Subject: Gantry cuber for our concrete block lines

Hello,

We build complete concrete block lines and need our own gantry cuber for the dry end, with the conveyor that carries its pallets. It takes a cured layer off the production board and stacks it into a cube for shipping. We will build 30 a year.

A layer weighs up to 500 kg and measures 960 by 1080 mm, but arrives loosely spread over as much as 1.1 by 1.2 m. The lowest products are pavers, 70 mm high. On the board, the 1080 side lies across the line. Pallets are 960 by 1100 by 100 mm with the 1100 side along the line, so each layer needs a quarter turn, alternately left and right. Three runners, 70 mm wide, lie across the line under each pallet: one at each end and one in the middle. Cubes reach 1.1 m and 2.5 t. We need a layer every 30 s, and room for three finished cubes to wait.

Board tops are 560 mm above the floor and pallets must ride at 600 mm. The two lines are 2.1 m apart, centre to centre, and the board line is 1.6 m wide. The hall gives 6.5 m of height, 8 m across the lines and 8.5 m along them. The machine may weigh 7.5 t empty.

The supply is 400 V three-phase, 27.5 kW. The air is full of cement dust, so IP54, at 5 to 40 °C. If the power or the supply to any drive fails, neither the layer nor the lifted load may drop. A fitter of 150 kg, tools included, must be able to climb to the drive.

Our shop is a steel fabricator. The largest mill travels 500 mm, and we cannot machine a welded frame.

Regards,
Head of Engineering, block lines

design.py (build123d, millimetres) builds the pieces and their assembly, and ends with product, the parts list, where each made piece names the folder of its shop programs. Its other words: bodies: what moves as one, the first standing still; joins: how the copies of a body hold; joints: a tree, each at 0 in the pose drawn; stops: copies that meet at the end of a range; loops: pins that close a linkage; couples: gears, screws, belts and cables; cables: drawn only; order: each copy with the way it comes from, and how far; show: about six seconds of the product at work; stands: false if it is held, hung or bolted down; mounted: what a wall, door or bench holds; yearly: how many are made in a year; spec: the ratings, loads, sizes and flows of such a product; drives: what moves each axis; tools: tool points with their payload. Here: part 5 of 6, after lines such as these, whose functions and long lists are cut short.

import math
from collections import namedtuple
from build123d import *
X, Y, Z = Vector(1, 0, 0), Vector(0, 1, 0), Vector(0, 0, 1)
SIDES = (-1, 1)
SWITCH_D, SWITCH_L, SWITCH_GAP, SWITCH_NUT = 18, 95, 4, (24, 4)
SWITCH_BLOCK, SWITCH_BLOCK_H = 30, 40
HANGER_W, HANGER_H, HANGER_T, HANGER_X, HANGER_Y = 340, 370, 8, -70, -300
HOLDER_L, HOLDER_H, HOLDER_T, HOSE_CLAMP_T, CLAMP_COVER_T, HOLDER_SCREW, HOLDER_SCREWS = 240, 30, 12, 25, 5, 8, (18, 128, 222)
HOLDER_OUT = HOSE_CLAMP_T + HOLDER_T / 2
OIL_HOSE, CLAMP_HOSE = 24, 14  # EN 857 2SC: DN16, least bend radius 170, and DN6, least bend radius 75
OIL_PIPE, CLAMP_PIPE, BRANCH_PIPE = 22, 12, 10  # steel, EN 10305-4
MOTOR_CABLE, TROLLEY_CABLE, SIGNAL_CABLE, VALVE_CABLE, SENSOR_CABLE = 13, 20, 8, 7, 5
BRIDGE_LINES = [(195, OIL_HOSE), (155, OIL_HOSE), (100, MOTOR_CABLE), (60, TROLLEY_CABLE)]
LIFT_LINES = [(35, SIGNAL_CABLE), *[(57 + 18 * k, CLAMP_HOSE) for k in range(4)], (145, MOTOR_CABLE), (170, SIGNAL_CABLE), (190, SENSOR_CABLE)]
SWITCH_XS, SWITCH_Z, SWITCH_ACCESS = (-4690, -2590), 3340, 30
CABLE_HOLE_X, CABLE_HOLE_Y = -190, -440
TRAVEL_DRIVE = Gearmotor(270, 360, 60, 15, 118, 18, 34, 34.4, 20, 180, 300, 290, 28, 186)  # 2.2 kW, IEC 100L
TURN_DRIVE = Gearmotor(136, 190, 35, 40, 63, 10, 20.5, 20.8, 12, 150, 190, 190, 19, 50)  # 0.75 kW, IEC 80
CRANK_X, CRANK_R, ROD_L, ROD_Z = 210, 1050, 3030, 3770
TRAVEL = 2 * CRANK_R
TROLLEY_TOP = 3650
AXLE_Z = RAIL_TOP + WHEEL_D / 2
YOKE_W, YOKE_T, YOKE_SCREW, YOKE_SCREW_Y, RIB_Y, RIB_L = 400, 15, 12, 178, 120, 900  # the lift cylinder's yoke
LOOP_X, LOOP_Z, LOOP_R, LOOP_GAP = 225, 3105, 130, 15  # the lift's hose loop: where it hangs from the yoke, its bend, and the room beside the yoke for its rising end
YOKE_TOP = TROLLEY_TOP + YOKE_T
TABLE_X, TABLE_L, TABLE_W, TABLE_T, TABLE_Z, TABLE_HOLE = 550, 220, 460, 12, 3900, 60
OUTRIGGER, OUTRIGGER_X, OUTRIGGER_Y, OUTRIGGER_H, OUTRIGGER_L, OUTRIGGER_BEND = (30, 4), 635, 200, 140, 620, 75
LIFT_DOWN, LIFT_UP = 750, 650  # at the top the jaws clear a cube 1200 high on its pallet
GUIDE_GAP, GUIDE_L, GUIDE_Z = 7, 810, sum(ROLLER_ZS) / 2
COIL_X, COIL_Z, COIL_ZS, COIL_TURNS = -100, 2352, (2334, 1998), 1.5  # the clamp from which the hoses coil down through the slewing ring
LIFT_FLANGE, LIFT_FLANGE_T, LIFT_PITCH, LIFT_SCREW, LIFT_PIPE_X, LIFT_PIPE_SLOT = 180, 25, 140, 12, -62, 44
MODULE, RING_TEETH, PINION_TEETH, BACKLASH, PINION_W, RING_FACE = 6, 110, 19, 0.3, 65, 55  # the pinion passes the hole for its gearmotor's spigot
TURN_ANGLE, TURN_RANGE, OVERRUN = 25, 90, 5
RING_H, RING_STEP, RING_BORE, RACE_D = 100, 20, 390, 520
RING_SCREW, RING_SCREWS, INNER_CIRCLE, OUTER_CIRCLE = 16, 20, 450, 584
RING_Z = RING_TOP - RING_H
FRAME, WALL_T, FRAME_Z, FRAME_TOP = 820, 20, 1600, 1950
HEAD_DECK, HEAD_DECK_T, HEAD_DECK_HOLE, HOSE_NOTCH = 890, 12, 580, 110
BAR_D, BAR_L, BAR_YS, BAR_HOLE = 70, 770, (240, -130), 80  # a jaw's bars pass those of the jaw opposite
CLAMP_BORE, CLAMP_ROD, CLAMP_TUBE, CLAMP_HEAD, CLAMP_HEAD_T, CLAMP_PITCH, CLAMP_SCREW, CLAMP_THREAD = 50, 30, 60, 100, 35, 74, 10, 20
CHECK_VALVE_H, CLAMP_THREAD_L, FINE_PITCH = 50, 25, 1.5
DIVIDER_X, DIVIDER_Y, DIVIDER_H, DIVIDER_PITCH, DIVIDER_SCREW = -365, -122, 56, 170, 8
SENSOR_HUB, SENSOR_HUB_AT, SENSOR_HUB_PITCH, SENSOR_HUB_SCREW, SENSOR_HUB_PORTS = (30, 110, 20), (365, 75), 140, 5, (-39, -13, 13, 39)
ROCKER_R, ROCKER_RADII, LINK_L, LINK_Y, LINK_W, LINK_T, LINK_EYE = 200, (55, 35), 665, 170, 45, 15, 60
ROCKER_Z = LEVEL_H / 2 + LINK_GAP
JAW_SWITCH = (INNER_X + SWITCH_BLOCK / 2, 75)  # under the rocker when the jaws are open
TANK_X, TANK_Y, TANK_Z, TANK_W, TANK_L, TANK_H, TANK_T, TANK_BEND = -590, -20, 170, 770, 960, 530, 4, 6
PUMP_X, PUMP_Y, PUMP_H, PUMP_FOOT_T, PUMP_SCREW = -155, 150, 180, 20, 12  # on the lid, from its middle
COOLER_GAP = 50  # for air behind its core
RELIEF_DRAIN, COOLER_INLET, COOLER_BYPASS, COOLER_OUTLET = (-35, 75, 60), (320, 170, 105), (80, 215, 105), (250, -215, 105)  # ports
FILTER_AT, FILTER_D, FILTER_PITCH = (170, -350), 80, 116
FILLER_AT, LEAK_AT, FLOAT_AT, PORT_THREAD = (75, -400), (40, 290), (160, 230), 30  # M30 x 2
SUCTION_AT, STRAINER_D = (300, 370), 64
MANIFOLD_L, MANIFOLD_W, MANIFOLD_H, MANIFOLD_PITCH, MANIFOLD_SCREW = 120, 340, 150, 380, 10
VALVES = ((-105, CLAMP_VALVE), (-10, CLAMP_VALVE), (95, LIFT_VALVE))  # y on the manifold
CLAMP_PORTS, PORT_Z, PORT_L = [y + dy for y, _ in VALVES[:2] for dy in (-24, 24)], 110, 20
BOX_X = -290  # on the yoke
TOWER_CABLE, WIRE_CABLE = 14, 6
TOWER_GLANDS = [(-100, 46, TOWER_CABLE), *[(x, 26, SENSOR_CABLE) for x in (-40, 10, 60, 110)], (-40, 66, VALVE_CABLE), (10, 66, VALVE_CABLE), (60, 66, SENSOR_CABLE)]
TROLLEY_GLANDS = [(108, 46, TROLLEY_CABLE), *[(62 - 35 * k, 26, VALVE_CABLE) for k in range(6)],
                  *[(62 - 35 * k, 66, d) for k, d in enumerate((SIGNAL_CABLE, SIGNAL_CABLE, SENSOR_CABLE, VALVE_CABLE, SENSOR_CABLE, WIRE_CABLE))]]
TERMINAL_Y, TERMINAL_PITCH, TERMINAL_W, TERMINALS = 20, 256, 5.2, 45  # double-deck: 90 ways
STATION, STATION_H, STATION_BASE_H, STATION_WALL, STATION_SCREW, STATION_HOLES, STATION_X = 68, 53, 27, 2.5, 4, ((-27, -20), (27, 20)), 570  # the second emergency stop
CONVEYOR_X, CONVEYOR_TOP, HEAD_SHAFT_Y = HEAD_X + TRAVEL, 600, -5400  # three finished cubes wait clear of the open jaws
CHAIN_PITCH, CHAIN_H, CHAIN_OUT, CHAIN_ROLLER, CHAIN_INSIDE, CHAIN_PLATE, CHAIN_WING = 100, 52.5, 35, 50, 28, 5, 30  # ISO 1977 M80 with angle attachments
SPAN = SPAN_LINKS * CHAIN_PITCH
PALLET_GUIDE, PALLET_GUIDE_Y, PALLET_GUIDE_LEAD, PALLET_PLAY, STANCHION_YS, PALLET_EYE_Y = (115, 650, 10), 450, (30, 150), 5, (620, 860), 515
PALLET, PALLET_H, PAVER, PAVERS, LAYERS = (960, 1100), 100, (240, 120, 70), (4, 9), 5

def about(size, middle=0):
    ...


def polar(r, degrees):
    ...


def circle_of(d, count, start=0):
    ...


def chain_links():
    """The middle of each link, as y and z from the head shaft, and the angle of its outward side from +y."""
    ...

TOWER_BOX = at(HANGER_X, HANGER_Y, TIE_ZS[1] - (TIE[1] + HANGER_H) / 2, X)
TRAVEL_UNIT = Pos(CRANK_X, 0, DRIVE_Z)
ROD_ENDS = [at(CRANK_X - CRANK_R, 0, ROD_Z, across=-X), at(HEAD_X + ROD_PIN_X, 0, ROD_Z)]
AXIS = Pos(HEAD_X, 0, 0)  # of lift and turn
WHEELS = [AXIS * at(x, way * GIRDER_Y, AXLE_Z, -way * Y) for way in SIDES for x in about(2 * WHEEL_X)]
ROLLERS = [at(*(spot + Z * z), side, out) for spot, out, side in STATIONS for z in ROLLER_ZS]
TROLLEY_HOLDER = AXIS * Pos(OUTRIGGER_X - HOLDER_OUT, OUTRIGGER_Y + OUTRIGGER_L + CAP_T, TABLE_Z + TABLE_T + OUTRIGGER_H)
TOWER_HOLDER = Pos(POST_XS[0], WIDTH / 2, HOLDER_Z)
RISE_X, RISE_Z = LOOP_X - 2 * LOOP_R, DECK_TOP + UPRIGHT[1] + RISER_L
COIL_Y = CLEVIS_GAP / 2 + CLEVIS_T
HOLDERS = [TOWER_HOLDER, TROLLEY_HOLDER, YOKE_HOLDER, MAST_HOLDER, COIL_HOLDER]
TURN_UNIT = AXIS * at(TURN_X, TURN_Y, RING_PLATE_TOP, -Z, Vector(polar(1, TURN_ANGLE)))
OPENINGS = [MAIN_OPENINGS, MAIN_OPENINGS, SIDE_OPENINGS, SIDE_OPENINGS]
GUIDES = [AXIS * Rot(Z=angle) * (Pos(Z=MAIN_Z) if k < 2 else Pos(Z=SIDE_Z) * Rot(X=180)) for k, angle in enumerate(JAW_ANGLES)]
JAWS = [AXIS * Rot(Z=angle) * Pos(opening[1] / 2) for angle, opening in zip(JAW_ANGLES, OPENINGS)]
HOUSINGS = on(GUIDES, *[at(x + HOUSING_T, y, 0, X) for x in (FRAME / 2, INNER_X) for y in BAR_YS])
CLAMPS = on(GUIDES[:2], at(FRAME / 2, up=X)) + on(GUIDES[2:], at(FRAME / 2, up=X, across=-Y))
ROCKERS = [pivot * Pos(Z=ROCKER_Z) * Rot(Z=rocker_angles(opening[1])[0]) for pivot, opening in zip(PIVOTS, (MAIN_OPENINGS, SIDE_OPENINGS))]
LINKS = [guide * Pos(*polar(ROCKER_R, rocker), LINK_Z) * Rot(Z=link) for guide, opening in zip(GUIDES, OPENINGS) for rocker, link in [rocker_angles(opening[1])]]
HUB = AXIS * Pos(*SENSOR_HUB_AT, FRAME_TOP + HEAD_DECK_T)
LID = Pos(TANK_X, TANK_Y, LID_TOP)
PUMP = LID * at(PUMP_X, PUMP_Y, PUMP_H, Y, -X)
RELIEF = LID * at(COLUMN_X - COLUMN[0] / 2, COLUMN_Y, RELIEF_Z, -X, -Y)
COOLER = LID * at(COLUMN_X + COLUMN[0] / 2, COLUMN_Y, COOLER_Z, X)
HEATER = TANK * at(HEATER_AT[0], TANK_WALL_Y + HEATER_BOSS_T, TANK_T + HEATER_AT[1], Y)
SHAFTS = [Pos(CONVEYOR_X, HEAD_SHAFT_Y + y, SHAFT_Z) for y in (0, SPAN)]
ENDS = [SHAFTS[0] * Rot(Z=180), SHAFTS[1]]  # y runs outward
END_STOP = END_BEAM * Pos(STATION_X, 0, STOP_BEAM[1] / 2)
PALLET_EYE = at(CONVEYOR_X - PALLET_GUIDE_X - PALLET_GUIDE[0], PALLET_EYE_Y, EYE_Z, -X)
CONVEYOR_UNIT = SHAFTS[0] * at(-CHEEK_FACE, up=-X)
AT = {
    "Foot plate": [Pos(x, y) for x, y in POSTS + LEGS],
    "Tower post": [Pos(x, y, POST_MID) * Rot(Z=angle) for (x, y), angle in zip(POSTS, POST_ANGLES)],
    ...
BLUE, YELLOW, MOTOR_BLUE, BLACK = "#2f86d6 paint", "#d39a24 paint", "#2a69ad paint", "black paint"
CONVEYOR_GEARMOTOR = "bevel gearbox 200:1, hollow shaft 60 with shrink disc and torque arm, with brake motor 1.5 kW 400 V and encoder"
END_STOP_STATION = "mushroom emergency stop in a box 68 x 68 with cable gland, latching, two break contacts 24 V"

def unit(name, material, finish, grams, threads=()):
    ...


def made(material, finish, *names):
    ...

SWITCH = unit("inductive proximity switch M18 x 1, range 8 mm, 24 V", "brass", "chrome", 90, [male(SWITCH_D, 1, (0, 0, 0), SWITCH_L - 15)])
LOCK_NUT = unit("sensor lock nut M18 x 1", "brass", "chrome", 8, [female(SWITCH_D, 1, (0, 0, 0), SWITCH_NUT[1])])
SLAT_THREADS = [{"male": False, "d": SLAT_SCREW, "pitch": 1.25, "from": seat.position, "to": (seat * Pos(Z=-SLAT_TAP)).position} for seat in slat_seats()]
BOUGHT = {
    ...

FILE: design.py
    "Grub screw": {"bought": "ISO4026 M10x10"},
    "Unit washer": {"bought": "ISO7089 M16"},
    "Unit bolt": {"bought": "ISO4017 M16x65"},
    "Unit nut": {"bought": "ISO4032 M16"},
    "Sprocket": unit("sprocket for conveyor chain M80, pitch 100, 10 teeth, bore 60", "steel C45", "steel", 13000),
    "Shaft pin": unit("slotted spring pin ISO 8752 16 x 100, heavy duty, 171 kN", "spring steel", "blackened steel", 92),
    "Conveyor gearmotor": unit(CONVEYOR_GEARMOTOR, "cast iron", MOTOR_BLUE, 80000),
    "Conveyor output": unit(CONVEYOR_GEARMOTOR, "steel", "steel", 17000),
    "Torque bolt": {"bought": "ISO4017 M16x80"},
    "Chain": unit("roller chain M80, ISO 1977, 144 pitches, with angle attachments and a block tapped M8 on each link", "steel", "blackened steel", 148000, SLAT_THREADS),
    "Slat screw": {"bought": "ISO10642 M8x20"},
    "Hood screw": {"bought": "ISO4017 M8x16"},
    "Stop beam screw": {"bought": "ISO4017 M12x35"},
    "End stop base": unit(END_STOP_STATION, "ABS", "grey plastic", 71),
    "End stop screw": {"bought": "ISO4762 M4x10"},
    "End stop button": unit(END_STOP_STATION, "ABS", "red plastic", 68),
    "Photocell": unit("photocell M18 x 1 with background suppression, range 300 mm, 24 V", "brass", "chrome", 90, SWITCH["threads"]),
    "Photocell nut": LOCK_NUT,
    "Pallet": unit("shipping pallet 960 x 1100", "pine", "pine", 22000) | {"prop": True},
    "Paver layer": unit("layer of 36 concrete pavers 240 x 120 x 70", "concrete", "#85878c paint", 160000) | {"prop": True},
}
MADE = {
    **made("mild steel S235", BLUE, "Foot plate", "Tower post", "Foot gusset", "Front tie", "Side tie", "Tank bearer", "Tower deck", "Girder seat", "Ladder bracket", "Ladder stile", "Ladder rung",
           "Box hanger", "Tower hose holder", "Leg", "Leg cap", "Leg beam", "Leg tie", "Knee", "Front girder", "Rear girder", "Girder cap", "End beam", "Drive plate", "Buffer block",
           "Tank shell", "Tank front", "Tank back", "Drain boss", "Heater boss", "Tank baffle", "Tank foot", "Tank rim", "Tank lid", "Valve column", "Column cap",
           "Stand foot", "Stand leg", "Stand cap", "Long stand rail", "Stand rail", "Stand tie", "Return track", "Chain track", "Head cheek", "Tail cheek", "Take-up lug", "Stanchion"),
    **made("mild steel S235", YELLOW, "Crank plate", "Crank web", "Crank washer", "Rod tube", "Rod sleeve", "Side beam", "Beam end", "Cross beam", "Yoke seat", "Guide post", "Hook pad", "Roller lug",
           "Hold down hook", "Yoke plate", "Yoke rib", "Yoke hose holder", "Table leg", "Valve table", "Upright cap", "Mast front tie", "Mast side tie", "Mast short tie", "Mast deck",
           "Base front beam", "Base side beam", "Base short beam", "Ring plate", "Clevis plate", "Head plate", "Crown beam", "Crown tie", "Crown post", "Head deck",
           "Main wall", "Side wall", "Switch block", "Link", "Main jaw bar", "Side jaw bar", "Main cheek", "Side cheek", "Main jaw plate",
           "Side jaw plate", "Header stub", "Coil hose holder", "Turn buffer block", "Stop lug", "Hood", "Hood side", "Stop beam", "Stop beam end", "Pallet guide"),
    **made("mild steel S235", BLACK, "Outrigger", "Outrigger cap", "Trolley hose holder", "Hose riser", "Mast hose holder"),
    **made("mild steel S235", "zinc steel", "Clamp cover", "Pinion washer", "Pad strip", "Side pad strip", "Bearing spacer", "Axle spacer"),
    **made("structural steel S355", YELLOW, "Crank hub", "Crank pin", "Trolley pin", "Rod plug", "Upright", "Jaw header", "Bush housing",
           "Inner wall", "Pivot plate", "Pivot stud", "Rocker", "Rocker hub", "Rocker stud", "Link eye", "Jaw stud", "Slat"),
    **made("steel C45", "steel", "Rail", "Head shaft", "Tail shaft"),
    **made("steel C45", YELLOW, "Guide strip"),
    **made("phosphor bronze", "bronze", "Guide bush"),
    **made("acetal (POM)", "black plastic", "Bridge hose clamp", "Lift hose clamp", "Return runner"),
    **made("alloy steel 42CrMo4", "blackened steel", "Wheel", "Plain wheel", "Clevis pin", "Pinion"),
    **made("alloy steel 42CrMo4", YELLOW, "Axle"),
    **made("hardened shaft steel", "chrome", "Guide bar"),
    **made("rubber NR", "black rubber", "Pad", "Side pad"),
    **made("rubber NBR", "black rubber", "Tank gasket"),
}

# ======== Bodies, joints and joins ========

SPOT = {f"{name}-{k + 1}": place for name, places in AT.items() for k, place in enumerate(places)}


def every(*names):
    return [f"{name}-{k + 1}" for name in names for k in range(len(AT[name]))]


def some(name, *numbers):
    return [f"{name}-{k}" for k in numbers]


def share(k, count, *names):
    """The copies that fall to number k of count like assemblies."""
    return [copy for name in names for n in [len(AT[name]) // count] for copy in every(name)[k * n:(k + 1) * n]]


def kinds(first, last):
    """All copies of the pieces that stand from first to last in AT."""
    names = list(AT)
    return every(*names[names.index(first):names.index(last) + 1])


def joined(how, these, those, count=None):
    """Each of these with all of those, or with the nearest count of them."""
    these, those = (every(v) if isinstance(v, str) else v for v in (these, those))
    return [[a, b, how] for a in these for b in sorted(those, key=lambda b: (SPOT[b].position - SPOT[a].position).length)[:count]]


def welds(these, those, count=None):
    return joined("weld", these, those, count)


def hinge(name, base, place, axis=None, **more):
    return {"name": name, "type": "hinge", "on": base, "moves": name, "at": place.position, "axis": axis or place.z_axis.direction} | more


def slide(name, base, place, axis, low, high):
    return {"name": name, "type": "slide", "on": base, "moves": name, "at": place.position, "axis": axis, "range": [low, high]}


def pair_of(k):
    return "Main" if k < 2 else "Side"


def jaw_frame(k):
    return share(k % 2, 2, *(f"{pair_of(k)} {part}" for part in ("jaw bar", "cheek", "jaw plate"))) + share(k, 4, "Jaw header", "Header stub")


def jaw_pad(k):
    return share(k % 2, 2, *(("Pad", "Pad strip") if k < 2 else ("Side pad", "Side pad strip")))


GIRDERS = every("Front girder", "Rear girder")
ALL_WHEELS = every("Wheel", "Plain wheel")
JAW_NAMES = ("main clamp", "left jaw", "side clamp", "front jaw")
ROCKER_NAMES = ("main rocker", "side rocker")

MOVING = {
    "crank": kinds("Crank hub", "Crank bolt") + ["Travel output shaft-1", "Rod end ball-1", "Rod pin nut-1"],
    "travel rotor": every("Travel rotor"),
    "rod": kinds("Rod tube", "Rod end"),
    **{f"wheel {k + 1}": [wheel, *share(k, 4, "Wheel bearing outer ring", "Bearing spacer", "Wheel circlip")] for k, wheel in enumerate(ALL_WHEELS)},
    **{f"roller {k + 1}": [roller] for k, roller in enumerate(every("Guide roller"))},
    "pinion": every("Turn output shaft", "Pinion", "Pinion washer", "Pinion bolt"),
    "turn rotor": every("Turn rotor"),
    **{name: jaw_frame(k) + jaw_pad(k) + share(k % 2, 2, f"{pair_of(k)} rod") + share(k, 4, "Jaw stud", "Guide bar", "Socket screw", "Rod coupler", "Pad screw") + [f"Link circlip-{2 * k + 2}"]
       for k, name in enumerate(JAW_NAMES)},
    **{name: share(k, 2, "Rocker", "Rocker hub", "Rocker bush", "Rocker stud") + some("Link circlip", 4 * k + 1, 4 * k + 3) for k, name in enumerate(ROCKER_NAMES)},
    **{f"link {k + 1}": share(k, 4, "Link", "Link eye", "Link bush") for k in range(4)},
    "pump": every("Pump rotor"),
    "conveyor": every("Head shaft", "Conveyor output") + share(0, 2, "Sprocket", "Insert inner ring", "Grub screw", "Shaft pin"),
    "tail shaft": every("Tail shaft") + share(1, 2, "Sprocket", "Insert inner ring", "Grub screw", "Shaft pin"),
}
BOX_PARTS = ("Box seal", "Box screw", "Terminal row", "Terminal screw")
HOSE_CLAMPS = [every("Bridge hose clamp", "Lift hose clamp")[2 * k:2 * k + 2] + share(k, len(HOLDERS), "Clamp cover", "Hose clamp screw") for k in range(len(HOLDERS))]
CARRIERS = {
    "travel": kinds("Side beam", "Trolley box") + share(1, 2, *BOX_PARTS, "Box lid screw") + ["Trolley box lid-1", "Earth lug-2", "Earth screw-2", "Rod end ball-2", "Rod pin nut-2"] + HOSE_CLAMPS[1] + HOSE_CLAMPS[2],
    "lift": kinds("Upright", "Slewing inner ring") + every("Inner ring screw", "Lift rod") + ["Switch block-3"] + HOSE_CLAMPS[3] + HOSE_CLAMPS[4],
    "turn": [copy for copy in kinds("Gear ring screw", "Link circlip") if copy not in some("Switch block", 3, 4)] + every("Slewing gear ring"),
}
CARRIERS["travel"].remove("Lift rod-1")
TAKEN = {copy for body in MOVING.values() for copy in body}
BODIES = {"frame": every("Foot plate")} | {name: [copy for copy in body if copy not in TAKEN] for name, body in CARRIERS.items()} | MOVING

JOINTS = [
    hinge("crank", "frame", TRAVEL_UNIT, range=[-180, 180]),
    hinge("travel rotor", "frame", TRAVEL_UNIT),
    hinge("rod", "crank", ROD_ENDS[0]),  # both rod ends are balls, which also let the rod tilt a little
    slide("travel", "frame", AXIS * Pos(Z=AXLE_Z), X, 0, TRAVEL),
    *[hinge(f"wheel {k + 1}", "travel", wheel) for k, wheel in enumerate(WHEELS)],
    slide("lift", "travel", AXIS * Pos(Z=GUIDE_Z), Z, -LIFT_DOWN, LIFT_UP),
    *[hinge(f"roller {k + 1}", "travel", roller) for k, roller in enumerate(ROLLERS)],
    hinge("turn", "lift", AXIS * Pos(Z=RING_Z + RING_H / 2), range=[-TURN_RANGE - OVERRUN, TURN_RANGE + OVERRUN]),
    hinge("pinion", "lift", TURN_UNIT, Z),
    hinge("turn rotor", "lift", TURN_UNIT, Z),
    *[slide(name, "turn", clamp, clamp.z_axis.direction, (least - now) / 2, (most - now) / 2) for name, clamp, (least, now, most) in zip(JAW_NAMES, CLAMPS, OPENINGS)],
    *[hinge(name, "turn", rocker) for name, rocker in zip(ROCKER_NAMES, ROCKERS)],
    *[hinge(f"link {k + 1}", ROCKER_NAMES[k // 2], link) for k, link in enumerate(LINKS)],
    hinge("pump", "frame", PUMP),  # runs all the time, and is no axis
    hinge("conveyor", "frame", SHAFTS[0], X),
    hinge("tail shaft", "frame", SHAFTS[1], X),
]
LOOPS = [{"between": ["rod", "travel"], "at": ROD_ENDS[1].position, "axis": Z},
         *[{"between": [f"link {k + 1}", JAW_NAMES[k]], "at": (link * Pos(LINK_L)).position, "axis": Z} for k, link in enumerate(LINKS)]]
COUPLES = [
    {"follows": "travel rotor", "drive": "crank", "ratio": TRAVEL_DRIVE.ratio, "between": ["Travel rotor-1", "Travel output shaft-1"], "unit": True},
    {"follows": "pinion", "drive": "turn", "ratio": -RING_TEETH / PINION_TEETH, "between": ["Pinion-1", "Slewing gear ring-1"]},
    {"follows": "turn rotor", "drive": "pinion", "ratio": TURN_DRIVE.ratio, "between": ["Turn rotor-1", "Turn output shaft-1"], "unit": True},
    *[{"follows": f"wheel {k + 1}", "drive": "travel", "between": [wheel, f"Rail-{k // 2 + 1}"], "friction": True} for k, wheel in enumerate(ALL_WHEELS)],
    *[{"follows": f"roller {k + 1}", "drive": "lift", "between": [f"Guide roller-{k + 1}", f"Guide strip-{k // 2 + 1}"], "friction": True} for k in range(len(ROLLERS))],
    *[{"follows": "tail shaft", "drive": "conveyor", "between": some("Sprocket", k + 2, k), "belt": f"Chain-{k}"} for k in (1, 2)],
]
STOPS = [
    {"joint": "travel", "at": 0, "between": ["Guide post-5", "Buffer-1"]},
    {"joint": "travel", "at": TRAVEL, "between": ["Guide post-7", "Buffer-2"]},
    *[{"joint": "lift", "at": end, "between": ["Lift rod-1", "Lift barrel-1"]} for end in (-LIFT_DOWN, LIFT_UP)],
    *[{"joint": "turn", "at": way * (TURN_RANGE + OVERRUN), "between": ["Stop lug-1", buffer]} for way, buffer in zip(SIDES, every("Turn buffer"))],
    *[{"joint": name, "at": (end - opening[1]) / 2, "between": [f"{pair_of(k)} rod-{k % 2 + 1}", f"{pair_of(k)} barrel-{k % 2 + 1}"]}
      for k, (name, opening) in enumerate(zip(JAW_NAMES, OPENINGS)) for end in opening[::2]],
]
# MAG fillet welds; the weldments are painted afterwards
JOINS = [
    *welds(every("Tower post", "Leg", "Foot gusset"), "Foot plate", 1), *welds("Foot gusset", every("Tower post", "Leg"), 1),
    *welds(every("Front tie", "Side tie"), "Tower post", 2), *welds("Tank bearer", "Front tie", 2), *welds("Tower deck", some("Front tie", 3, 6) + some("Side tie", 3, 6)),
    *welds(some("Girder seat", 3, 4, 5, 6), "Tower post", 1), *welds("Ladder bracket", some("Front tie", 1, 2, 3), 1), *welds("Ladder bracket", "Ladder stile", 1), *welds("Ladder rung", "Ladder stile"),
    *welds("Box hanger", ["Side tie-5"]), *welds("Tower hose holder", ["Tower post-2"]),
    *welds(every("Leg beam", "Leg tie"), "Leg"), *welds(every("Leg cap", "Knee"), "Leg", 1), *welds(every("Knee") + some("Girder seat", 1, 2), "Leg beam"),
    *welds("End beam", GIRDERS), *welds("Girder cap", GIRDERS, 1), *welds("Buffer block", "Front girder"), *welds("Drive plate", ["End beam-2"]),
    *welds("Crank plate", every("Crank hub", "Crank pin", "Crank web")), *welds("Rod tube", every("Rod plug", "Rod sleeve")),
    *welds("Cross beam", "Side beam"), *welds(every("Beam end") + share(1, 2, "Guide post"), "Side beam", 1), *welds(every("Yoke seat") + share(0, 2, "Guide post"), "Cross beam", 1),
    *[[f"Roller lug-{k + 1}", f"Guide post-{k // 2 + 1}", "weld"] for k in range(len(ROLLERS))], *welds("Hook pad", share(1, 2, "Guide post"), 1),
    *welds(every("Yoke rib", "Trolley pin", "Table leg"), "Yoke plate"), *welds(every("Table leg", "Outrigger"), "Valve table"), *welds("Outrigger cap", every("Outrigger", "Trolley hose holder")),
    *welds(every("Base front beam", "Base side beam", "Base short beam"), every("Ring plate", "Mast deck")), *welds("Base side beam", "Base front beam"), *welds("Base short beam", "Base front beam", 1),
    *welds("Clevis plate", every("Base side beam", "Base short beam")), *welds(every("Upright", "Mast short tie"), "Mast deck"), *welds(every("Mast front tie", "Mast side tie"), "Upright", 2),
    *welds(every("Upright cap", "Mast short tie"), "Upright", 1), *welds("Hose riser", ["Mast front tie-2", "Mast hose holder-1"]),
    *welds("Coil hose holder", ["Clevis plate-2"]), *welds("Turn buffer block", "Ring plate"), *welds("Stop lug", "Head plate"), *joined("glue", "Upper bed", "Ring plate"), *joined("glue", "Lower bed", "Head plate"),
    *welds("Side wall", "Main wall"), *welds(some("Inner wall", 1, 2), "Side wall"), *welds(some("Inner wall", 3, 4), "Main wall"), *[join for k in range(2) for join in welds([f"Pivot plate-{k + 1}"], [f"Pivot stud-{k + 1}", *share(k, 2, "Inner wall")])],
    *welds(["Switch block-1"], ["Inner wall-1"]), *welds(["Switch block-2"], ["Inner wall-4"]), *welds(["Switch block-3"], "Ring plate"),
    *welds(every("Main wall", "Side wall", "Crown post"), "Head deck"), *welds("Crown post", "Crown beam", 1), *welds("Crown tie", every("Crown beam", "Head plate")),
    *[join for k in range(4) for bar, left, right, plate, header, stub in [jaw_frame(k)]
      for join in welds([bar, plate], [left, right]) + welds([plate], [bar]) + welds([header], [stub, (right, left)[k // 2]]) + welds([stub], [left, right], 1)],
    *joined("press", "Jaw stud", "Jaw header", 1), *welds(every("Rocker hub", "Rocker stud"), "Rocker", 1), *[[f"Link eye-{k + 1}", f"Link-{k // 2 + 1}", "weld"] for k in range(8)],
    *[[*jaw_pad(k), "glue"] for k in range(4)],
    # Wrapped bushes, wipers and spring pins are sold oversize, and the wheels' seats are N7; all are drawn at their nominal size
    *joined("press", "Wiper", "Guide bush", 1), *joined("press", "Rocker bush", "Rocker hub", 1), *joined("press", "Link bush", "Link eye", 1),
    *joined("press", "Runner pin", "Return track", 1), *joined("press", "Return runner", "Runner pin", 2),
    *joined("press", "Wheel bearing outer ring", ALL_WHEELS, 1), *joined("press", "Shaft pin", every("Head shaft", "Tail shaft"), 1),
    *joined("snap", "Wheel circlip", ALL_WHEELS, 1), *joined("snap", "Link circlip", every("Rocker stud", "Jaw stud"), 1), *joined("snap", "Rocker circlip", "Pivot stud", 1),
    *welds(every("Tank front", "Tank back", "Tank baffle", "Tank foot", "Tank rim"), "Tank shell"), *welds("Tank rim", every("Tank front", "Tank back")),
    *welds(every("Drain boss", "Heater boss"), "Tank back"), *welds("Valve column", every("Tank lid", "Column cap")),
    *welds(every("Stand foot", "Stand cap"), "Stand leg", 1), *welds(every("Long stand rail", "Stand rail") + some("Stand tie", 1, 2, 3, 4, 6, 7, 8, 9), "Stand leg", 2),
    *welds(some("Stand tie", 5, 10), "Long stand rail", 2), *welds(every("Head cheek", "Tail cheek"), "Stand leg", 1), *welds("Take-up lug", "Tail cheek", 1),
    *welds("Return track", share(0, 2, "Stand tie")), *welds("Chain track", share(1, 2, "Stand tie")), *welds("Hood side", "Hood", 1), *welds("Stop beam end", "Stop beam"),
    *welds("Stanchion", "Stand rail", 1), *welds(every("Stanchion") + ["Switch block-4"], "Pallet guide", 1),
    *joined("press", "Conveyor output", "Head shaft"),  # it slides on, and its shrink disc then presses it onto the shaft
    *[["Pallet-1", f"Slat-{k + 1}", "rests"] for k, ((y, z), _) in enumerate(chain_links()) if z > 0 and 0 < PALLET[1] / 2 - abs(y + HEAD_SHAFT_Y) < CHAIN_PITCH],
    *[[upper, lower, "rests"] for lower, upper in zip(every("Pallet", "Paver layer"), every("Paver layer"))],
]

# ======== Order of assembly ========


def way_in(moves):
    return {"from": moves[0].normalized(), "travel": moves[0].length} if len(moves) == 1 else {"path": list(moves)}


def put(these, *moves):
    """Steps for copies, each of which would leave by the moves, in its own axes; those that leave the same way share a step."""
    steps = {}
    for copy in every(these) if isinstance(these, str) else these:
        out = [Vector([round(v, 4) for v in (SPOT[copy] * Pos(move)).position - SPOT[copy].position]) for move in moves]
        steps.setdefault(str([[round(v, 2) + 0.0 for v in move] for move in out]), {"put": [], **way_in(out)})["put"].append(copy)
    return list(steps.values())


def singly(these, *moves):
    return [step for copy in (every(these) if isinstance(these, str) else these) for step in put([copy], *moves)]


def bring(these, *moves):
    """One step, with moves in the machine's axes."""
    return [{"put": every(these) if isinstance(these, str) else these} | (way_in(moves) if moves else {})]


def built(name, steps, *moves):
    return [{"group": name, "steps": steps}, *bring([f"@{name}"], *moves)]


def wheel_steps(k):
    bearings = zip(share(k, 4, "Wheel bearing inner ring"), share(k, 4, "Wheel bearing outer ring"))
    steps = bring(ALL_WHEELS[k:k + 1]) + put(next(bearings), 80 * Z) + put(share(k, 4, "Bearing spacer"), 80 * Z) + put(next(bearings), 80 * Z) + put(share(k, 4, "Wheel circlip"), 20 * Z)
    return built(f"wheel {k + 1}", steps + put(share(k, 4, "Axle spacer"), 60 * Z), -200 * Z)


def jaw_steps(k):
    (bar, left, right, plate, header, stub), (rubber, strip) = jaw_frame(k), jaw_pad(k)
    mine = lambda name: share(k, 4, name)
    steps = [*bring([bar]), *put([left, right], 100 * Z), *put([header], -150 * X), *put([stub], -150 * X), *put([plate], 50 * (X + Z)),
             *put(mine("Jaw stud"), 50 * Z), *put(mine("Rod coupler"), -100 * Z), *put(mine("Guide bar"), -120 * Z), *put(mine("Socket screw"), 60 * Z),
             *built(f"pad {k + 1}", bring([strip]) + put([rubber], -30 * X), -50 * JAWS[k].x_axis.direction), *put(mine("Pad screw"), 50 * Z)]
    return built(f"jaw {k + 1}", steps, BAR_L * JAWS[k].x_axis.direction)


def rocker_steps(k):
    up = ROCKERS[k].z_axis.direction
    steps = bring([f"Rocker-{k + 1}"]) + put(share(k, 2, "Rocker hub", "Rocker stud"), 50 * Z) + put([f"Rocker bush-{k + 1}"], 50 * Z)
    return built(f"rocker {k + 1}", steps, 100 * up, 700 * X)


def link_steps(k):
    moves = [25 * Z, 700 * LINKS[k].x_axis.direction] if k < 2 else [-25 * Z, -150 * LINKS[k].x_axis.direction, -500 * Z]
    return built(f"link {k + 1}", bring([f"Link-{k + 1}"]) + put(share(k, 4, "Link eye"), 30 * Z) + put(share(k, 4, "Link bush"), 30 * Z), *moves)


def housing_steps(k):
    out, up = HOUSINGS[k].z_axis.direction, GUIDES[k // 4].z_axis.direction
    inward = -BAR_YS[k % 2] * HOUSINGS[k].x_axis.direction
    inner, outer = share(k, 16, "Bush housing")
    steps = bring([inner]) + put([f"Guide bush-{k + 1}"], 60 * Z) + put([outer], -60 * Z) + put(share(k, 16, "Wiper", "Grease nipple"), 20 * Z)
    if k % 4 < 2:
        return built(f"housing {k + 1}", steps, 40 * out) + bring(share(k, 16, "Housing screw"), 85 * out)
    return built(f"housing {k + 1}", steps, 60 * out, inward, -20 * out, 500 * up) + bring(share(k, 16, "Housing screw"), 85 * out, inward, -55 * out, 500 * up)


def earth_steps(k):
    return put([f"Earth lug-{k + 1}"], 120 * Z) + put([f"Earth screw-{k + 1}"], 120 * Z)


def clamp_steps(copies):
    inner, outer, cover, *its_screws = copies
    return put([inner], -70 * X) + put([outer], 70 * X) + put([cover], -70 * X) + put(its_screws, 70 * Z)


def box_steps(k, lid):
    return put(("Junction box", "Trolley box")[k], 120 * Z) + [step for name in BOX_PARTS for step in put(share(k, 2, name), 120 * Z)] + earth_steps(k) + lid + put(share(k, 2, "Box lid screw"), 20 * Z)


def shaft_steps(k, shaft, out):
    sprockets, pins = share(k, 2, "Sprocket"), share(k, 2, "Shaft pin")
    units = [share(n, 4, "Bearing unit", "Insert outer ring", "Insert inner ring") for n in (2 * k, 2 * k + 1)]
    return [*bring(sprockets, out), *bring(units[0], out), *bring(units[1], out), *put(share(k, 2, "Unit washer"), 20 * Z), *put(share(k, 2, "Unit bolt"), 70 * Z),
            *singly(share(k, 2, "Unit nut"), 50 * Z), *bring(shaft, -1600 * X), *put(pins, 250 * Z), *put(share(k, 2, "Grub screw"), 150 * Z)]


TOWER_STEPS = [
    *bring(some("Foot plate", 1, 2, 3, 4)), *put("Tower post", 100 * Z), *put(some("Foot gusset", *range(1, 9)), 200 * X), *bring(some("Front tie", 1, 2, 3), -200 * Y),
    *bring(some("Front tie", 4, 5, 6), 200 * Y), *bring(some("Side tie", 1, 2, 3), -200 * X), *bring(some("Side tie", 4, 5, 6), 200 * X), *put("Tank bearer", 200 * Z),
    *put("Tower deck", 100 * Z), *put(some("Girder seat", 3, 4, 5, 6), 50 * Z), *put("Ladder bracket", -100 * Y), *put("Ladder stile", -100 * Y), *put("Ladder rung", -100 * Y), *put("Box hanger", 150 * Z), *put("Tower hose holder", 50 * Y),
    *put("Deck grommet", 20 * Z), *clamp_steps(HOSE_CLAMPS[0]),
]
LEG_STEPS = [
    *bring(some("Foot plate", 5, 6)), *put("Leg", 100 * Z), *put(some("Foot gusset", 9, 10, 11, 12), 200 * X), *put(every("Leg beam", "Leg tie"), 250 * X), *bring("Knee", 250 * X),
    *put(every("Leg cap") + some("Girder seat", 1, 2), 50 * Z),
]
TANK_STEPS = [
    *bring("Tank shell"), *put(every("Tank front", "Tank back", "Tank baffle"), 600 * Z), *put("Tank foot", -50 * Z), *put(every("Tank rim", "Drain boss", "Heater boss"), 50 * Z), *put("Sight glass", 30 * Z),
    *put(every("Sight glass bolt", "Drain plug"), 40 * Z), *bring("Sight glass nut", 60 * Y, -100 * X, 300 * Z), *put("Tank gasket", 50 * Z), *built("lid", bring("Tank lid") + put("Valve column", 50 * Z) + put("Column cap", 50 * Z), 50 * Z),
    *put("Lid bolt", 30 * Z), *bring(every("Motor pump", "Pump rotor"), 400 * Z), *put("Pump bolt", 32 * Z), *put(every("Relief block", "Oil cooler"), 300 * Z),
    *put(every("Return filter", "Suction strainer", "Filler", "Leak oil pipe", "Level switch", "Oil heater"), 500 * Z), *put(every("Fitting screw", "Heater screw"), 30 * Z),
]
BRIDGE_STEPS = [*bring(GIRDERS), *put("End beam", 300 * Z), *put("Girder cap", 50 * Z), *put("Drive plate", 50 * X), *put("Buffer block", 150 * X), *put("Grommet", 20 * Z)]
MAST_STEPS = [
    *bring("Ring plate"), *put("Base front beam", 200 * Z), *put(every("Base side beam", "Base short beam"), 200 * Z), *put("Clevis plate", 250 * Z), *put("Mast deck", 150 * Z),
    *put("Upright", 100 * Z), *bring(some("Mast front tie", 1, 3), -200 * Y), *bring(some("Mast front tie", 2, 4), 200 * Y), *bring(some("Mast side tie", 1, 2), -200 * X),
    *bring(["Mast side tie-3", "Mast short tie-1"], 200 * X), *put("Upright cap", 50 * Z), *bring("Hose riser", 200 * Y), *put("Mast hose holder", -50 * Z), *bring("Coil hose holder", 300 * Z),
    *put(["Switch block-3"], -50 * Z), *put("Turn buffer block", 100 * X), *put("Guide strip", 50 * Z), *put("Guide strip screw", 20 * Z), *put("Turn buffer", 50 * Z),
    *clamp_steps(HOSE_CLAMPS[3]), *clamp_steps(HOSE_CLAMPS[4]), *put(every("Eye bolt", "Upper jack screw"), 40 * Z), *put("Turn switch", -150 * Z), *put("Turn switch nut", 120 * Z),
    *bring(kinds("Turn gear case", "Turn cowl"), 350 * Z, 400 * X),
    *[step for screw, out in zip(every("Turn drive screw"), circle_of(30, 4, TURN_ANGLE + 45)[::-1]) for step in bring([screw], 35 * Z, Vector(out), 600 * Z, 400 * X)],
    *put("Pinion", 80 * Z), *put("Pinion washer", 20 * Z), *put("Pinion bolt", 40 * Z),
]
YOKE_STEPS = [
    *bring("Yoke plate"), *put("Yoke rib", -50 * Z), *put("Trolley pin", 50 * Z), *put("Table leg", 50 * Z), *put("Valve table", 50 * Z), *put("Outrigger", 50 * Z), *bring("Outrigger cap", 50 * Y), *put("Trolley hose holder", 50 * Y),
    *clamp_steps(HOSE_CLAMPS[1]), *put("Wire encoder", 50 * Z), *put("Wire encoder screw", 20 * Z), *box_steps(1, put("Trolley box lid", 50 * Z)),
]
CARRIAGE_STEPS = [
    *bring("Side beam"), *put("Beam end", -200 * Z), *put("Cross beam", 200 * Z), *put("Yoke seat", 50 * Z), *put("Guide post", 600 * Z), *bring("Hook pad", -200 * Z),
    *bring(some("Roller lug", *range(1, 17, 2)), -200 * Z),
    *bring(some("Roller lug", *range(2, 17, 2)), 200 * Z), *[step for k in range(4) for step in wheel_steps(k)], *put("Axle", -220 * Z), *put("Axle screw", 30 * Z),
    *built("mast", MAST_STEPS, -1900 * Z), *[step for k in range(16) for step in put(share(k, 16, "Roller stud", "Guide roller"), -120 * Z)], *put("Roller nut", 30 * Z),
    *built("yoke", YOKE_STEPS, 170 * Z, 1200 * X), *singly("Yoke bolt", 35 * Z), *bring(every("Lift barrel", "Lift rod"), 2600 * Z), *put("Lift bolt", 45 * Z),
    *put("Clevis pin", -110 * Z), *put("Clevis screw", 30 * Z), *built("yoke clamp", bring("Yoke hose holder") + clamp_steps(HOSE_CLAMPS[2]), 100 * Z, 700 * Y), *put("Yoke holder screw", 100 * Z, 700 * Y),
]
HEAD_STEPS = [
    *bring("Main wall"), *put("Side wall", 100 * X), *put(some("Inner wall", 1, 2), 300 * Z), *put(some("Inner wall", 3, 4), 300 * Z), *put("Pivot plate", 200 * Z), *put("Head deck", 50 * Z),
    *put("Crown post", 50 * Z), *put("Crown beam", 50 * Z), *put("Crown tie", 200 * Z), *put("Head plate", 50 * Z), *put("Stop lug", 50 * Z), *put(every("Pivot stud") + some("Switch block", 1, 2), 400 * Z),
    *[step for k in range(16) for step in housing_steps(k)], *put("Jaw switch", -450 * Z), *singly("Jaw switch nut", 65 * Z, 50 * X + JAW_SWITCH[1] * Y, 300 * Z),
    *[step for k in range(4) for step in put(share(k % 2, 2, f"{pair_of(k)} barrel", f"{pair_of(k)} rod"), 400 * Z)], *put("Clamp screw", 50 * Z),
    *rocker_steps(0), *rocker_steps(1), *put("Rocker circlip", 20 * Z), *[step for k in range(4) for step in jaw_steps(k)], *[step for k in range(4) for step in link_steps(k)], *singly("Link circlip", 12 * Z),
    *put(every("Divider", "Sensor hub"), 100 * Z), *put(every("Divider screw", "Sensor hub screw", "Grip switch"), 25 * Z), *put("Lower jack screw", 40 * Z),
    *bring(every("Slewing inner ring", "Slewing gear ring"), 50 * Z), *put("Gear ring screw", 120 * Z), {"put": every("Lower bed"), "in_place": "poured"},
]
RING_SCREW_STEPS = [step for screw, (x, _) in zip(every("Inner ring screw"), circle_of(INNER_CIRCLE, RING_SCREWS)) for step in bring([screw], 330 * Z, -900 * (Y if abs(x) > 1 else X))]
CRANK_STEPS = [*bring(["Crank plate-1"]), *put("Crank web", 50 * Z), *put(["Crank plate-2"], 50 * Z), *put(every("Crank hub", "Crank pin"), 150 * Z)]
ROD_STEPS = [
    *bring("Rod tube"), *put("Rod sleeve", -450 * Z), *put("Rod plug", -50 * Z),
    *[step for k in (1, 2) for step in built(f"rod end {k}", bring([f"Rod end-{k}", f"Rod end ball-{k}"]) + put([f"Rod lock nut-{k}"], -60 * Z), -60 * ROD_ENDS[k - 1].x_axis.direction)],
]
RETURN_SLATS = [slat for slat, (_, angle) in zip(every("Slat"), chain_links()) if angle == -90]
CONVEYOR_STEPS = [
    *bring("Stand foot"), *put("Stand leg", 50 * Z), *put("Stand cap", 50 * Z), *bring(share(0, 2, "Long stand rail", "Stand rail"), -150 * X), *bring(share(1, 2, "Long stand rail", "Stand rail"), 150 * X),
    *put(share(0, 2, "Stand tie"), 450 * Z), *put("Return track", 450 * Z), *put(share(1, 2, "Stand tie"), 150 * Z), *put("Chain track", 50 * Z), *put(every("Head cheek", "Tail cheek"), 300 * Z),
    *put("Take-up lug", 50 * X), *put("Stanchion", 50 * Z), *bring("Pallet guide", 50 * Z), *put(["Switch block-4"], 60 * Z), *put("Return runner", 60 * Z, -3500 * Y), *put("Runner pin", 50 * Z),
    *shaft_steps(0, "Head shaft", -400 * Y), *shaft_steps(1, "Tail shaft", 400 * Y),
    *[step for k in (1, 2) for step in built(f"take-up {k}", bring([f"Take-up screw-{k}"]) + put([f"Take-up nut-{k}"], -60 * Z), -60 * Y)],
    *bring(RETURN_SLATS, -(SPAN + 500) * Y), {"put": every("Chain"), "in_place": "threaded"}, *put([slat for slat in every("Slat") if slat not in RETURN_SLATS], -50 * Z), *put("Slat screw", 25 * Z),
    *[step for k, end in enumerate(ENDS) for step in built(f"hood {k + 1}", bring(share(k, 2, "Hood")) + put(share(k, 2, "Hood side"), 50 * Z), 600 * end.y_axis.direction)], *put("Hood screw", 20 * Z),
    *built("stop beam", bring("Stop beam") + put("Stop beam end", 50 * Z), 150 * Z), *put("Stop beam screw", 40 * Z), *put("End stop base", 50 * Z), *put("End stop screw", 50 * Z), *put("End stop button", 60 * Z),
    *put("Photocell", 120 * Z), *put("Photocell nut", 70 * Z), *bring(every("Conveyor gearmotor", "Conveyor output"), -300 * X), *put("Torque bolt", 90 * Z), *earth_steps(2),
]
ORDER = [
    *TOWER_STEPS, *built("leg frame", LEG_STEPS, 100 * Z), *built("hydraulic unit", TANK_STEPS, 5 * Z, 1400 * Y), *put("Tank bolt", 45 * Z, 400 * Y),
    *box_steps(0, built("stop", bring("Tower box lid") + put(every("Stop button", "Stop button nut"), 50 * Z), 100 * X)), *built("bridge", BRIDGE_STEPS, 300 * Z), *put("Seat screw", 300 * Z),
    *put("Rail", 200 * Z), *put("Rail screw", 50 * Z), *put("Buffer", 50 * Z), *put("Travel switch", 200 * Z), *put("Travel switch nut", 50 * Z),
    *built("carriage", CARRIAGE_STEPS, CRANK_R * X, 1600 * Z), *singly("Hold down hook", -150 * Z), *put("Hook bolt", 35 * Z), *built("head", HEAD_STEPS, -200 * Z, -1800 * Y), *RING_SCREW_STEPS,
    {"put": every("Upper bed"), "in_place": "poured"},
    *bring(kinds("Travel gear case", "Travel cowl"), 300 * X), *put("Drive bolt", 55 * Z), *built("crank", CRANK_STEPS, 150 * Z), *put("Crank washer", 20 * Z), *put("Crank bolt", 60 * Z),
    *built("rod", ROD_STEPS, 80 * Z, 300 * X), *put("Rod pin nut", 150 * Z), *put("Manifold", 300 * Z), *put("Manifold screw", 25 * Z), *put(every("Clamp valve", "Lift valve"), 200 * Z),
    *put(every("Clamp valve screw", "Lift valve screw"), 150 * Z), *built("conveyor", CONVEYOR_STEPS, -6500 * Y),
    *[step for copy in every("Pallet", "Paver layer") for step in put([copy], 200 * Z)],
]

# ======== Hoses and cables ========


def lay(d, *runs, finish="black plastic", bend=None):
    """A line through runs of (body, frame, corners) and ready lists of points; it bends round each corner at a little over three diameters, or at bend."""
    through = []
    for run in runs:
        if isinstance(run, list):
            through += run
            continue
        body, frame, *corners = run
        spots = [(frame * Pos(corner)).position for corner in corners]
        ways = [(b - a).normalized() for a, b in zip(spots, spots[1:])]
        through.append([body, spots[0], ways[0]])
        for spot, before, after in zip(spots[1:], ways, ways[1:]):
            lead = (bend or 3.3 * d) * math.tan(math.radians(before.get_angle(after)) / 2)
            through += [[body, spot - before * lead, before], [body, spot + after * lead, after]]
        through.append([body, spots[-1], ways[-1]])
    return {"d": d, "finish": finish, "through": through}


def hose(d, *runs):
    return lay(d, *runs, finish="black rubber", bend={OIL_HOSE: 170, CLAMP_HOSE: 75}.get(d))


def pipe(d, *runs):
    return lay(d, *runs, finish=BLACK)


def point(frame, x=0, y=0, z=0):
    return tuple((frame * Pos(x, y, z)).position)


def from_duct(*corners):
    """Straight up from the floor to the first corner."""
    x, y, _ = corners[0]
    return *FIXED, (x, y, 0), *corners


def from_tower_box(gland, z, *corners):
    """From a terminal, out through a gland, and down to the height z."""
    x, y, top = point(TOWER_BOX, TOWER_GLANDS[gland][0], TERMINAL_Y - 25, TOWER_GLANDS[gland][1])
    return *FIXED, (x, y, top), (x, y, z), (corners[0][0], y, z), *corners


def from_trolley_box(gland, lane, turn_x, *corners):
    """From a terminal, out through a gland, and along the yoke's front edge as far as turn_x."""
    x, z = BOX_X + TROLLEY_GLANDS[gland][0], YOKE_TOP + TROLLEY_GLANDS[gland][1]
    return "travel", AXIS, (x, TERMINAL_Y - 25, z), (x, lane, z), (turn_x, lane, z), *corners


def backward(run):
    return *run[:2], *run[:1:-1]


def bridge_loop(k):
    """A line's spot at the tower's clamp, the low run of the hanging loop, and its spot at the outrigger's clamp."""
    near, far = (Vector(point(holder, y=BRIDGE_LINES[k][0])) for holder in (TOWER_HOLDER, AXIS.inverse() * TROLLEY_HOLDER))
    return near, (*FIXED, *[(x, (near.Y + far.Y) / 2, 1790 + 12 * k) for x in (-2080, -2180)]), far


def up_the_post(near):
    return near + (POST_LANE, 0, OVER), near + OVER * Z


def oil_line(k, port_x, *corners):
    """Pipe up the tower's rear post, hose in the loop, and pipe along the outrigger to the manifold."""
    (near, low, far), z = bridge_loop(k), TABLE_Z + TABLE_T + PORT_Z
    (x, _, level), top = corners[-1], far.Z + OVER + 25 - 30 * k
    return [pipe(OIL_PIPE, (*FIXED, *corners, (x, near.Y, level), (near.X + POST_LANE, near.Y, level), *up_the_post(near), near + UNION * Z)),
            hose(OIL_HOSE, (*FIXED, near + UNION * Z, near - 100 * Z), low, ("travel", AXIS, far - 250 * Z, far + UNION * Z)),
            pipe(OIL_PIPE, ("travel", AXIS, far + UNION * Z, (far.X, far.Y, top), (TABLE_X + port_x, 450, top), (TABLE_X + port_x, 330, z), (TABLE_X + port_x, MANIFOLD_W / 2 + PORT_L, z)))]


def trolley_feed(k, lane, corners, *more):
    """A cable from the floor duct, up the tower's rear post, through the hanging loop and along the outrigger."""
    near, low, far = bridge_loop(k)
    top = far.Z + OVER - 25 * k
    return lay(BRIDGE_LINES[k][1], from_duct(*up_the_post(near), near - 100 * Z), low, ("travel", AXIS, far - 250 * Z, (far.X, far.Y, top), (far.X, lane, top), *corners), *more)


def hang(k, z):
    """Above the place of a line in the yoke's clamp."""
    return LOOP_X, YOKE_W / 2 + LIFT_LINES[k][0], z


def rise(k, z, x=RISE_X):
    """Above the place of a line in the riser's clamp, or beside it."""
    return x, YOKE_W / 2 + LOOP_GAP + LIFT_LINES[k][0], z


def lift_loop(k):
    """The half circle at the bottom of the lift's loop."""
    return [["lift", Vector(point(AXIS, LOOP_X - LOOP_R + x, hang(k, 0)[1] + LOOP_GAP * angle / 180, LOOP_Z - z)), Vector(-z, 0, -x).normalized()]
            for angle in (0, 90, 180) for x, z in [polar(LOOP_R, angle)]]


def down_the_mast(k, x, z):
    return rise(k, RISE_Z + OVER), rise(k, RISE_Z + OVER, x), rise(k, z, x)


def coil_r(k):
    return COIL_Y + LIFT_LINES[k][0]


def to_coil(k):
    return *down_the_mast(k, -200, 2700), (-200, coil_r(k), 2520), (-200, coil_r(k), COIL_Z)


def coil(k, turns):
    """Clockwise and down through the slewing ring, from its rear; the turn only winds it a quarter turn tighter or looser."""
    steps, (top, bottom), r = round(8 * turns), COIL_ZS, coil_r(k)
    fall = (top - bottom) / (2 * math.pi * turns)
    return [["lift" if n < steps / 2 else "turn", Vector(point(AXIS, x, y, top + (bottom - top) * n / steps)), Vector(y, -x, -fall * (n < steps)).normalized()]
            for n in range(steps + 1) if not -2 < n - steps / 2 < 1 for x, y in [polar(r, 90 - 45 * n)]]


def clamp_line(k):
    """Pipe to the yoke, hose in the lift's loop, pipe down the mast, and a coil of hose to the divider."""
    n, port_y, z = k + 1, CLAMP_PORTS[k], TABLE_Z + TABLE_T + PORT_Z
    above, before, end_y = hang(n, YOKE_TOP + HOLDER_H / 2 + UNION), (COIL_X - UNION, coil_r(n), COIL_Z), DIVIDER_Y + 39 - 26 * k
    return [pipe(CLAMP_PIPE, ("travel", AXIS, (TABLE_X - MANIFOLD_L / 2 - PORT_L, port_y, z), (410, port_y, z), (410, port_y, 3770), hang(n, 3770), above)),
            hose(CLAMP_HOSE, ("travel", AXIS, above, hang(n, TROLLEY_TOP - UNION)), lift_loop(n), ("lift", AXIS, rise(n, RISE_Z - UNION), rise(n, RISE_Z + UNION))),
            pipe(CLAMP_PIPE, ("lift", AXIS, rise(n, RISE_Z + UNION), *to_coil(n), before)),
            hose(CLAMP_HOSE, ("lift", AXIS, before, (COIL_X + 15, coil_r(n), COIL_Z)), coil(n, COIL_TURNS), ("turn", AXIS, (-260, end_y, COIL_ZS[1]), (DIVIDER_X + 35, end_y, COIL_ZS[1])))]


def mast_runs(k, *corners):
    return lift_loop(k), ("lift", AXIS, rise(k, RISE_Z - UNION), *corners)


def mast_cable(gland, k, corners, *more):
    z, x, lane = YOKE_TOP + TROLLEY_GLANDS[gland][1], 20 * gland - 20, -135 - 10 * gland
    return lay(LIFT_LINES[k][1], from_trolley_box(gland, lane, x, (x, *hang(k, z)[1:]), hang(k, z), hang(k, TROLLEY_TOP - UNION)), *mast_runs(k, *corners), *more)


def to_cylinder(k, way, *corners):
    x, y, z = point(AXIS.inverse() * CLAMPS[k], 18 * way, CLAMP_HEAD / 2 + CHECK_VALVE_H + 14, CLAMP_HEAD_T / 2)
    return "turn", AXIS, *corners, (x, y, corners[-1][2]), (x, y, z)


def head_sensor(k, *corners):
    (x, y, z), lane = point(AXIS.inverse() * HUB, 0, SENSOR_HUB_PORTS[k], 2 * SENSOR_HUB[2]), 325
    return lay(SENSOR_CABLE, ("turn", AXIS, *corners, (lane, y, 1985), (lane, y, z + 38), (x, y, z + 38), (x, y, z)))


def valve_cable(gland, k, way):
    (y, valve), lane = VALVES[k], -227 - 7.5 * gland
    x, top = TABLE_X + way * valve[0], TABLE_Z + TABLE_T + MANIFOLD_H + valve[2] + 28
    return lay(VALVE_CABLE, from_trolley_box(gland, lane, x, (x, lane, top + 70 + 15 * k), (x, y, top + 70 + 15 * k), (x, y, top)))


def conveyor_cable(k, gland, y, *corners):
    """From the tower's box along the floor, under the conveyor, and up."""
    z, lane, x = 1010 - 12 * k, 800 + 10 * k, -3040 - 10 * k
    return lay(TOWER_GLANDS[gland][2], from_tower_box(gland, z, (-140, 300, z), (-170, lane - 40, z), (-170, lane, 6), (x, lane, 6), (x, y, 6), (x, y, corners[0][2]), *corners))


def port(frame, spot, way):
    return point(frame, *(Vector(spot) + way * PORT_L))


FIXED = ("frame", Location())
UNION, OVER, POST_LANE = 40, 150, 220  # from a clamp: to where pipe and hose are coupled, to where a line bends over, and to where it rises beside the post
DRAIN_PORT, BYPASS_PORT, OUTLET_PORT = port(RELIEF, RELIEF_DRAIN, Y), port(COOLER, COOLER_BYPASS, Y), port(COOLER, COOLER_OUTLET, -Y)
FILTER_PORT = point(LID, FILTER_AT[0] + 60, FILTER_AT[1], 45)
PUMP_PORT, LEAK_PORT = point(PUMP, 0, 95, SUCTION_AT[1] - PUMP_Y), point(PUMP, -40, 80, 300)
MOTOR_GLAND, TURN_GLAND = point(TRAVEL_UNIT, 112, 71.5, -450), point(AXIS.inverse() * TURN_UNIT, 97, 63, -265)
JAW_SWITCH_TAIL, DIVIDER_TOP, PHOTOCELL_TAIL = ROCKER_Z - SWITCH_GAP - SWITCH_L, FRAME_TOP + HEAD_DECK_T + DIVIDER_H, SWITCH_L - SWITCH_BLOCK_H - SWITCH_GAP
PUMP_GLAND, CONVEYOR_GLAND, HEATER_GLAND = point(PUMP, 199.5, 119.5, -177.5), point(CONVEYOR_UNIT, -270, -135, 130), point(HEATER, 60, 0, 45)
END_STOP_GLAND = point(END_STOP, -STATION / 2 - 22, 0, STATION_BASE_H / 2)

# Oil: tank, strainer, pump, safety valve, manifold, valves, cylinders; back from the manifold, and from the safety valve, through cooler and filter to the tank.
# The pump holds 160 bar and gives only what the cylinders draw: 5 l in a cycle of 20 s, which is 4 kW of heat, and 5.5 kW with its own losses.
# The main clamp's valve is set to 160 bar, the side clamp's to 100; their regulators pass 15 l/min to shut and 24 to open, 100 mm/s each way.
# A clamp's valve stays on while it grips, and the check valves on each barrel hold the jaw if a line bursts.
# The lift only pulls. It lowers by its own weight, so it cannot push the trolley off its rails, and its pressure switch stops it when the layer lands.
# Most fixed lines are steel pipes, and what moves is hose; their couplings, and the clips on posts and beams, are left out
HOSES = [
    hose(42, ("frame", LID, (PUMP_X + 85, SUCTION_AT[1], PUMP_H), (SUCTION_AT[0] - 40, SUCTION_AT[1], PUMP_H))),
    pipe(OIL_PIPE, (*FIXED, PUMP_PORT, (*PUMP_PORT[:2], 1196), (-590, 150, 1196), point(RELIEF, -80, -40, 60))),
    pipe(CLAMP_PIPE, (*FIXED, LEAK_PORT, (*LEAK_PORT[:2], 1040), (*point(LID, *LEAK_AT)[:2], 1040), point(LID, *LEAK_AT, 35))),
    *oil_line(0, 30, point(RELIEF, -80, 40, 60)),
    *oil_line(1, -30, port(COOLER, COOLER_INLET, X)),
    pipe(OIL_PIPE, (*FIXED, DRAIN_PORT, (*DRAIN_PORT[:2], 1540), (*BYPASS_PORT[:2], 1540), BYPASS_PORT)),
    pipe(OIL_PIPE, (*FIXED, OUTLET_PORT, (*OUTLET_PORT[:2], FILTER_PORT[2]), (-245, *FILTER_PORT[1:]), FILTER_PORT)),
    pipe(OIL_PIPE, ("travel", AXIS, (TABLE_X - 30, -MANIFOLD_W / 2 - PORT_L, 4022), (TABLE_X - 30, -280, 4022), (TABLE_X - 30, -280, 3825), (LIFT_PIPE_X, -280, 3825), (LIFT_PIPE_X, -65, 3825))),
    *[line for k in range(4) for line in clamp_line(k)],
    *[pipe(BRANCH_PIPE, to_cylinder(0, way, (DIVIDER_X + 22 * way, DIVIDER_Y - 70, 1978), (DIVIDER_X + 22 * way, -405 + 9 * way, 1978), (427.5, -405 + 9 * way, 1985 + 8 * way))) for way in SIDES],
    *[pipe(BRANCH_PIPE, to_cylinder(1, way, (DIVIDER_X - 22 * way, DIVIDER_Y + 47, DIVIDER_TOP), (DIVIDER_X - 22 * way, DIVIDER_Y + 47, 2070))) for way in SIDES],
    *[pipe(BRANCH_PIPE, to_cylinder(2, way, (DIVIDER_X + 22 * way, DIVIDER_Y + 70, 1995), (DIVIDER_X + 22 * way, 427.5, 1995 - 8 * way))) for way in SIDES],
    *[hose(CLAMP_HOSE, to_cylinder(3, way, (DIVIDER_X + 22 * way, DIVIDER_Y - 70, 2005), (DIVIDER_X + 22 * way, -460, 2005), (-440 + 10 * way, -640, 2030 + 9 * way), (-490 + 12 * way, -810, 1860 + 9 * way), (-200, -560, 1870 + 9 * way))) for way in SIDES],
]
# The floor cabinet (main switch, a breaker or fuse for each circuit, PLC, inverters, contactors, safety relay) is left out; all cables rise from its floor duct.
# 400 V, 63 A. Each circuit has a cable of its own, unbroken from the cabinet to the motor's terminal box: pump motor 42 A (soft starter, 4 x 10 mm2), heater 1.5 A and cooler fan 0.3 A (contactors),
# and from three inverters travel motor 5 A, 9 A peak; turn motor 2 A, 3.6 A peak; conveyor motor 3.6 A, 5.4 A peak. Their brakes have a contactor each and two cores of the motor's cable (7 x 1.5 mm2).
# 24 V, 10 A. The encoders of travel and conveyor have their own screened cables (SSI inputs). Only 24 V passes the boxes, which have 90 ways each:
# the tower's, by 25 cores, two travel switches, the shut-off valve 1.3 A (PLC output) and both stop buttons;
# the trolley's, by 50 cores, the lift valve 1.7 A (amplifier), the seat valve and clamp valves 1.3 A each (PLC outputs), the lift's and the turn's encoders (SSI inputs),
# the turn and touch-down switches, and through the head's hub two jaw switches and two grip switches (PLC inputs).
# The head rises with a layer only while both grip switches see their clamp's pressure, and leaves it only when both jaw switches see the jaws open.
# Either stop button, by two contacts, and the gates of the plant's fence open the safety relay: it takes the torque off the inverters, drops the brakes and stops the pump.
# The seat valve then holds the lift, and the check valves the jaws. Each 400 V cable has an earth core; tower, trolley and conveyor have an earth screw each.
CABLES = [
    lay(20, from_duct((-185, 280, 1130), (PUMP_GLAND[0], 280, 1130), (*PUMP_GLAND[:2], 1130), PUMP_GLAND)),
    lay(9, from_duct((-400, *HEATER_GLAND[1:]), HEATER_GLAND)),
    lay(8, from_duct((-120, -30, 1206), point(COOLER, 120, 0, COOLER_GAP + 160))),
    lay(MOTOR_CABLE, from_duct((-125, 380, 200), (-125, 498, 350), (-125, 498, 3000), (-125, 200, 3000), (MOTOR_GLAND[0], 200, 3000), (MOTOR_GLAND[0], 200, MOTOR_GLAND[2]), MOTOR_GLAND)),
    lay(SIGNAL_CABLE, from_duct((-105, 380, 200), (-105, 498, 350), (-105, 498, 2985), (-105, 170, 2985), (MOTOR_GLAND[0], 170, 2985), (MOTOR_GLAND[0], 170, 3075), (MOTOR_GLAND[0], 49.5, 3075))),
    lay(MOTOR_CABLE, from_duct((-3160, CONVEYOR_GLAND[1], 560), (*CONVEYOR_GLAND[:2], 560), CONVEYOR_GLAND)),
    lay(SIGNAL_CABLE, from_duct(point(CONVEYOR_UNIT, -740, 0, 130), point(CONVEYOR_UNIT, -690, 0, 130))),
    trolley_feed(2, 260, ((OUTRIGGER_X - HOLDER_OUT, 260, 3800), (300, 260, 3800), hang(5, 3800), hang(5, TROLLEY_TOP - UNION)),
                 *mast_runs(5, *down_the_mast(5, -160, 2580), (-160, 200, 2580), (210, -20, 2580), (540, -20, 2580), (TURN_GLAND[0] + 30, TURN_GLAND[1] - 64, TURN_GLAND[2]), TURN_GLAND)),
    trolley_feed(3, 290, backward(from_trolley_box(0, -270, 340, (340, 290, 3711), (OUTRIGGER_X - HOLDER_OUT, 290, 3711)))[2:]),
    lay(TOWER_CABLE, from_tower_box(0, 1040, (-165, -400, 350), (-165, -370, 200), (-165, -370, 0))),
    *[lay(SENSOR_CABLE, from_tower_box(k + 1, 1165, (CABLE_HOLE_X, HANGER_Y + TOWER_GLANDS[k + 1][0], 1300), (lane, CABLE_HOLE_Y, 1500), (lane, CABLE_HOLE_Y, SWITCH_Z),
                                       (lane, -620, SWITCH_Z), (x + 100, -620, SWITCH_Z + 8 * (1 - k)), (x, -620, SWITCH_Z), point(AT["Travel switch"][k], z=SWITCH_L)))
      for k, (x, lane) in enumerate(zip(SWITCH_XS, about(8, CABLE_HOLE_X)))],
    lay(SENSOR_CABLE, from_tower_box(3, 1050, (-160, TANK_Y + FLOAT_AT[1], 1050), (*point(LID, *FLOAT_AT)[:2], 1050), point(LID, *FLOAT_AT, 55))),
    lay(VALVE_CABLE, from_tower_box(5, 1150, (-210, -340, 1490), (-740, -150, 1490), (-740, -150, 1256), point(RELIEF, 0, 20, 165))),
    conveyor_cable(0, 4, PALLET_EYE_Y, point(PALLET_EYE, z=PHOTOCELL_TAIL)),
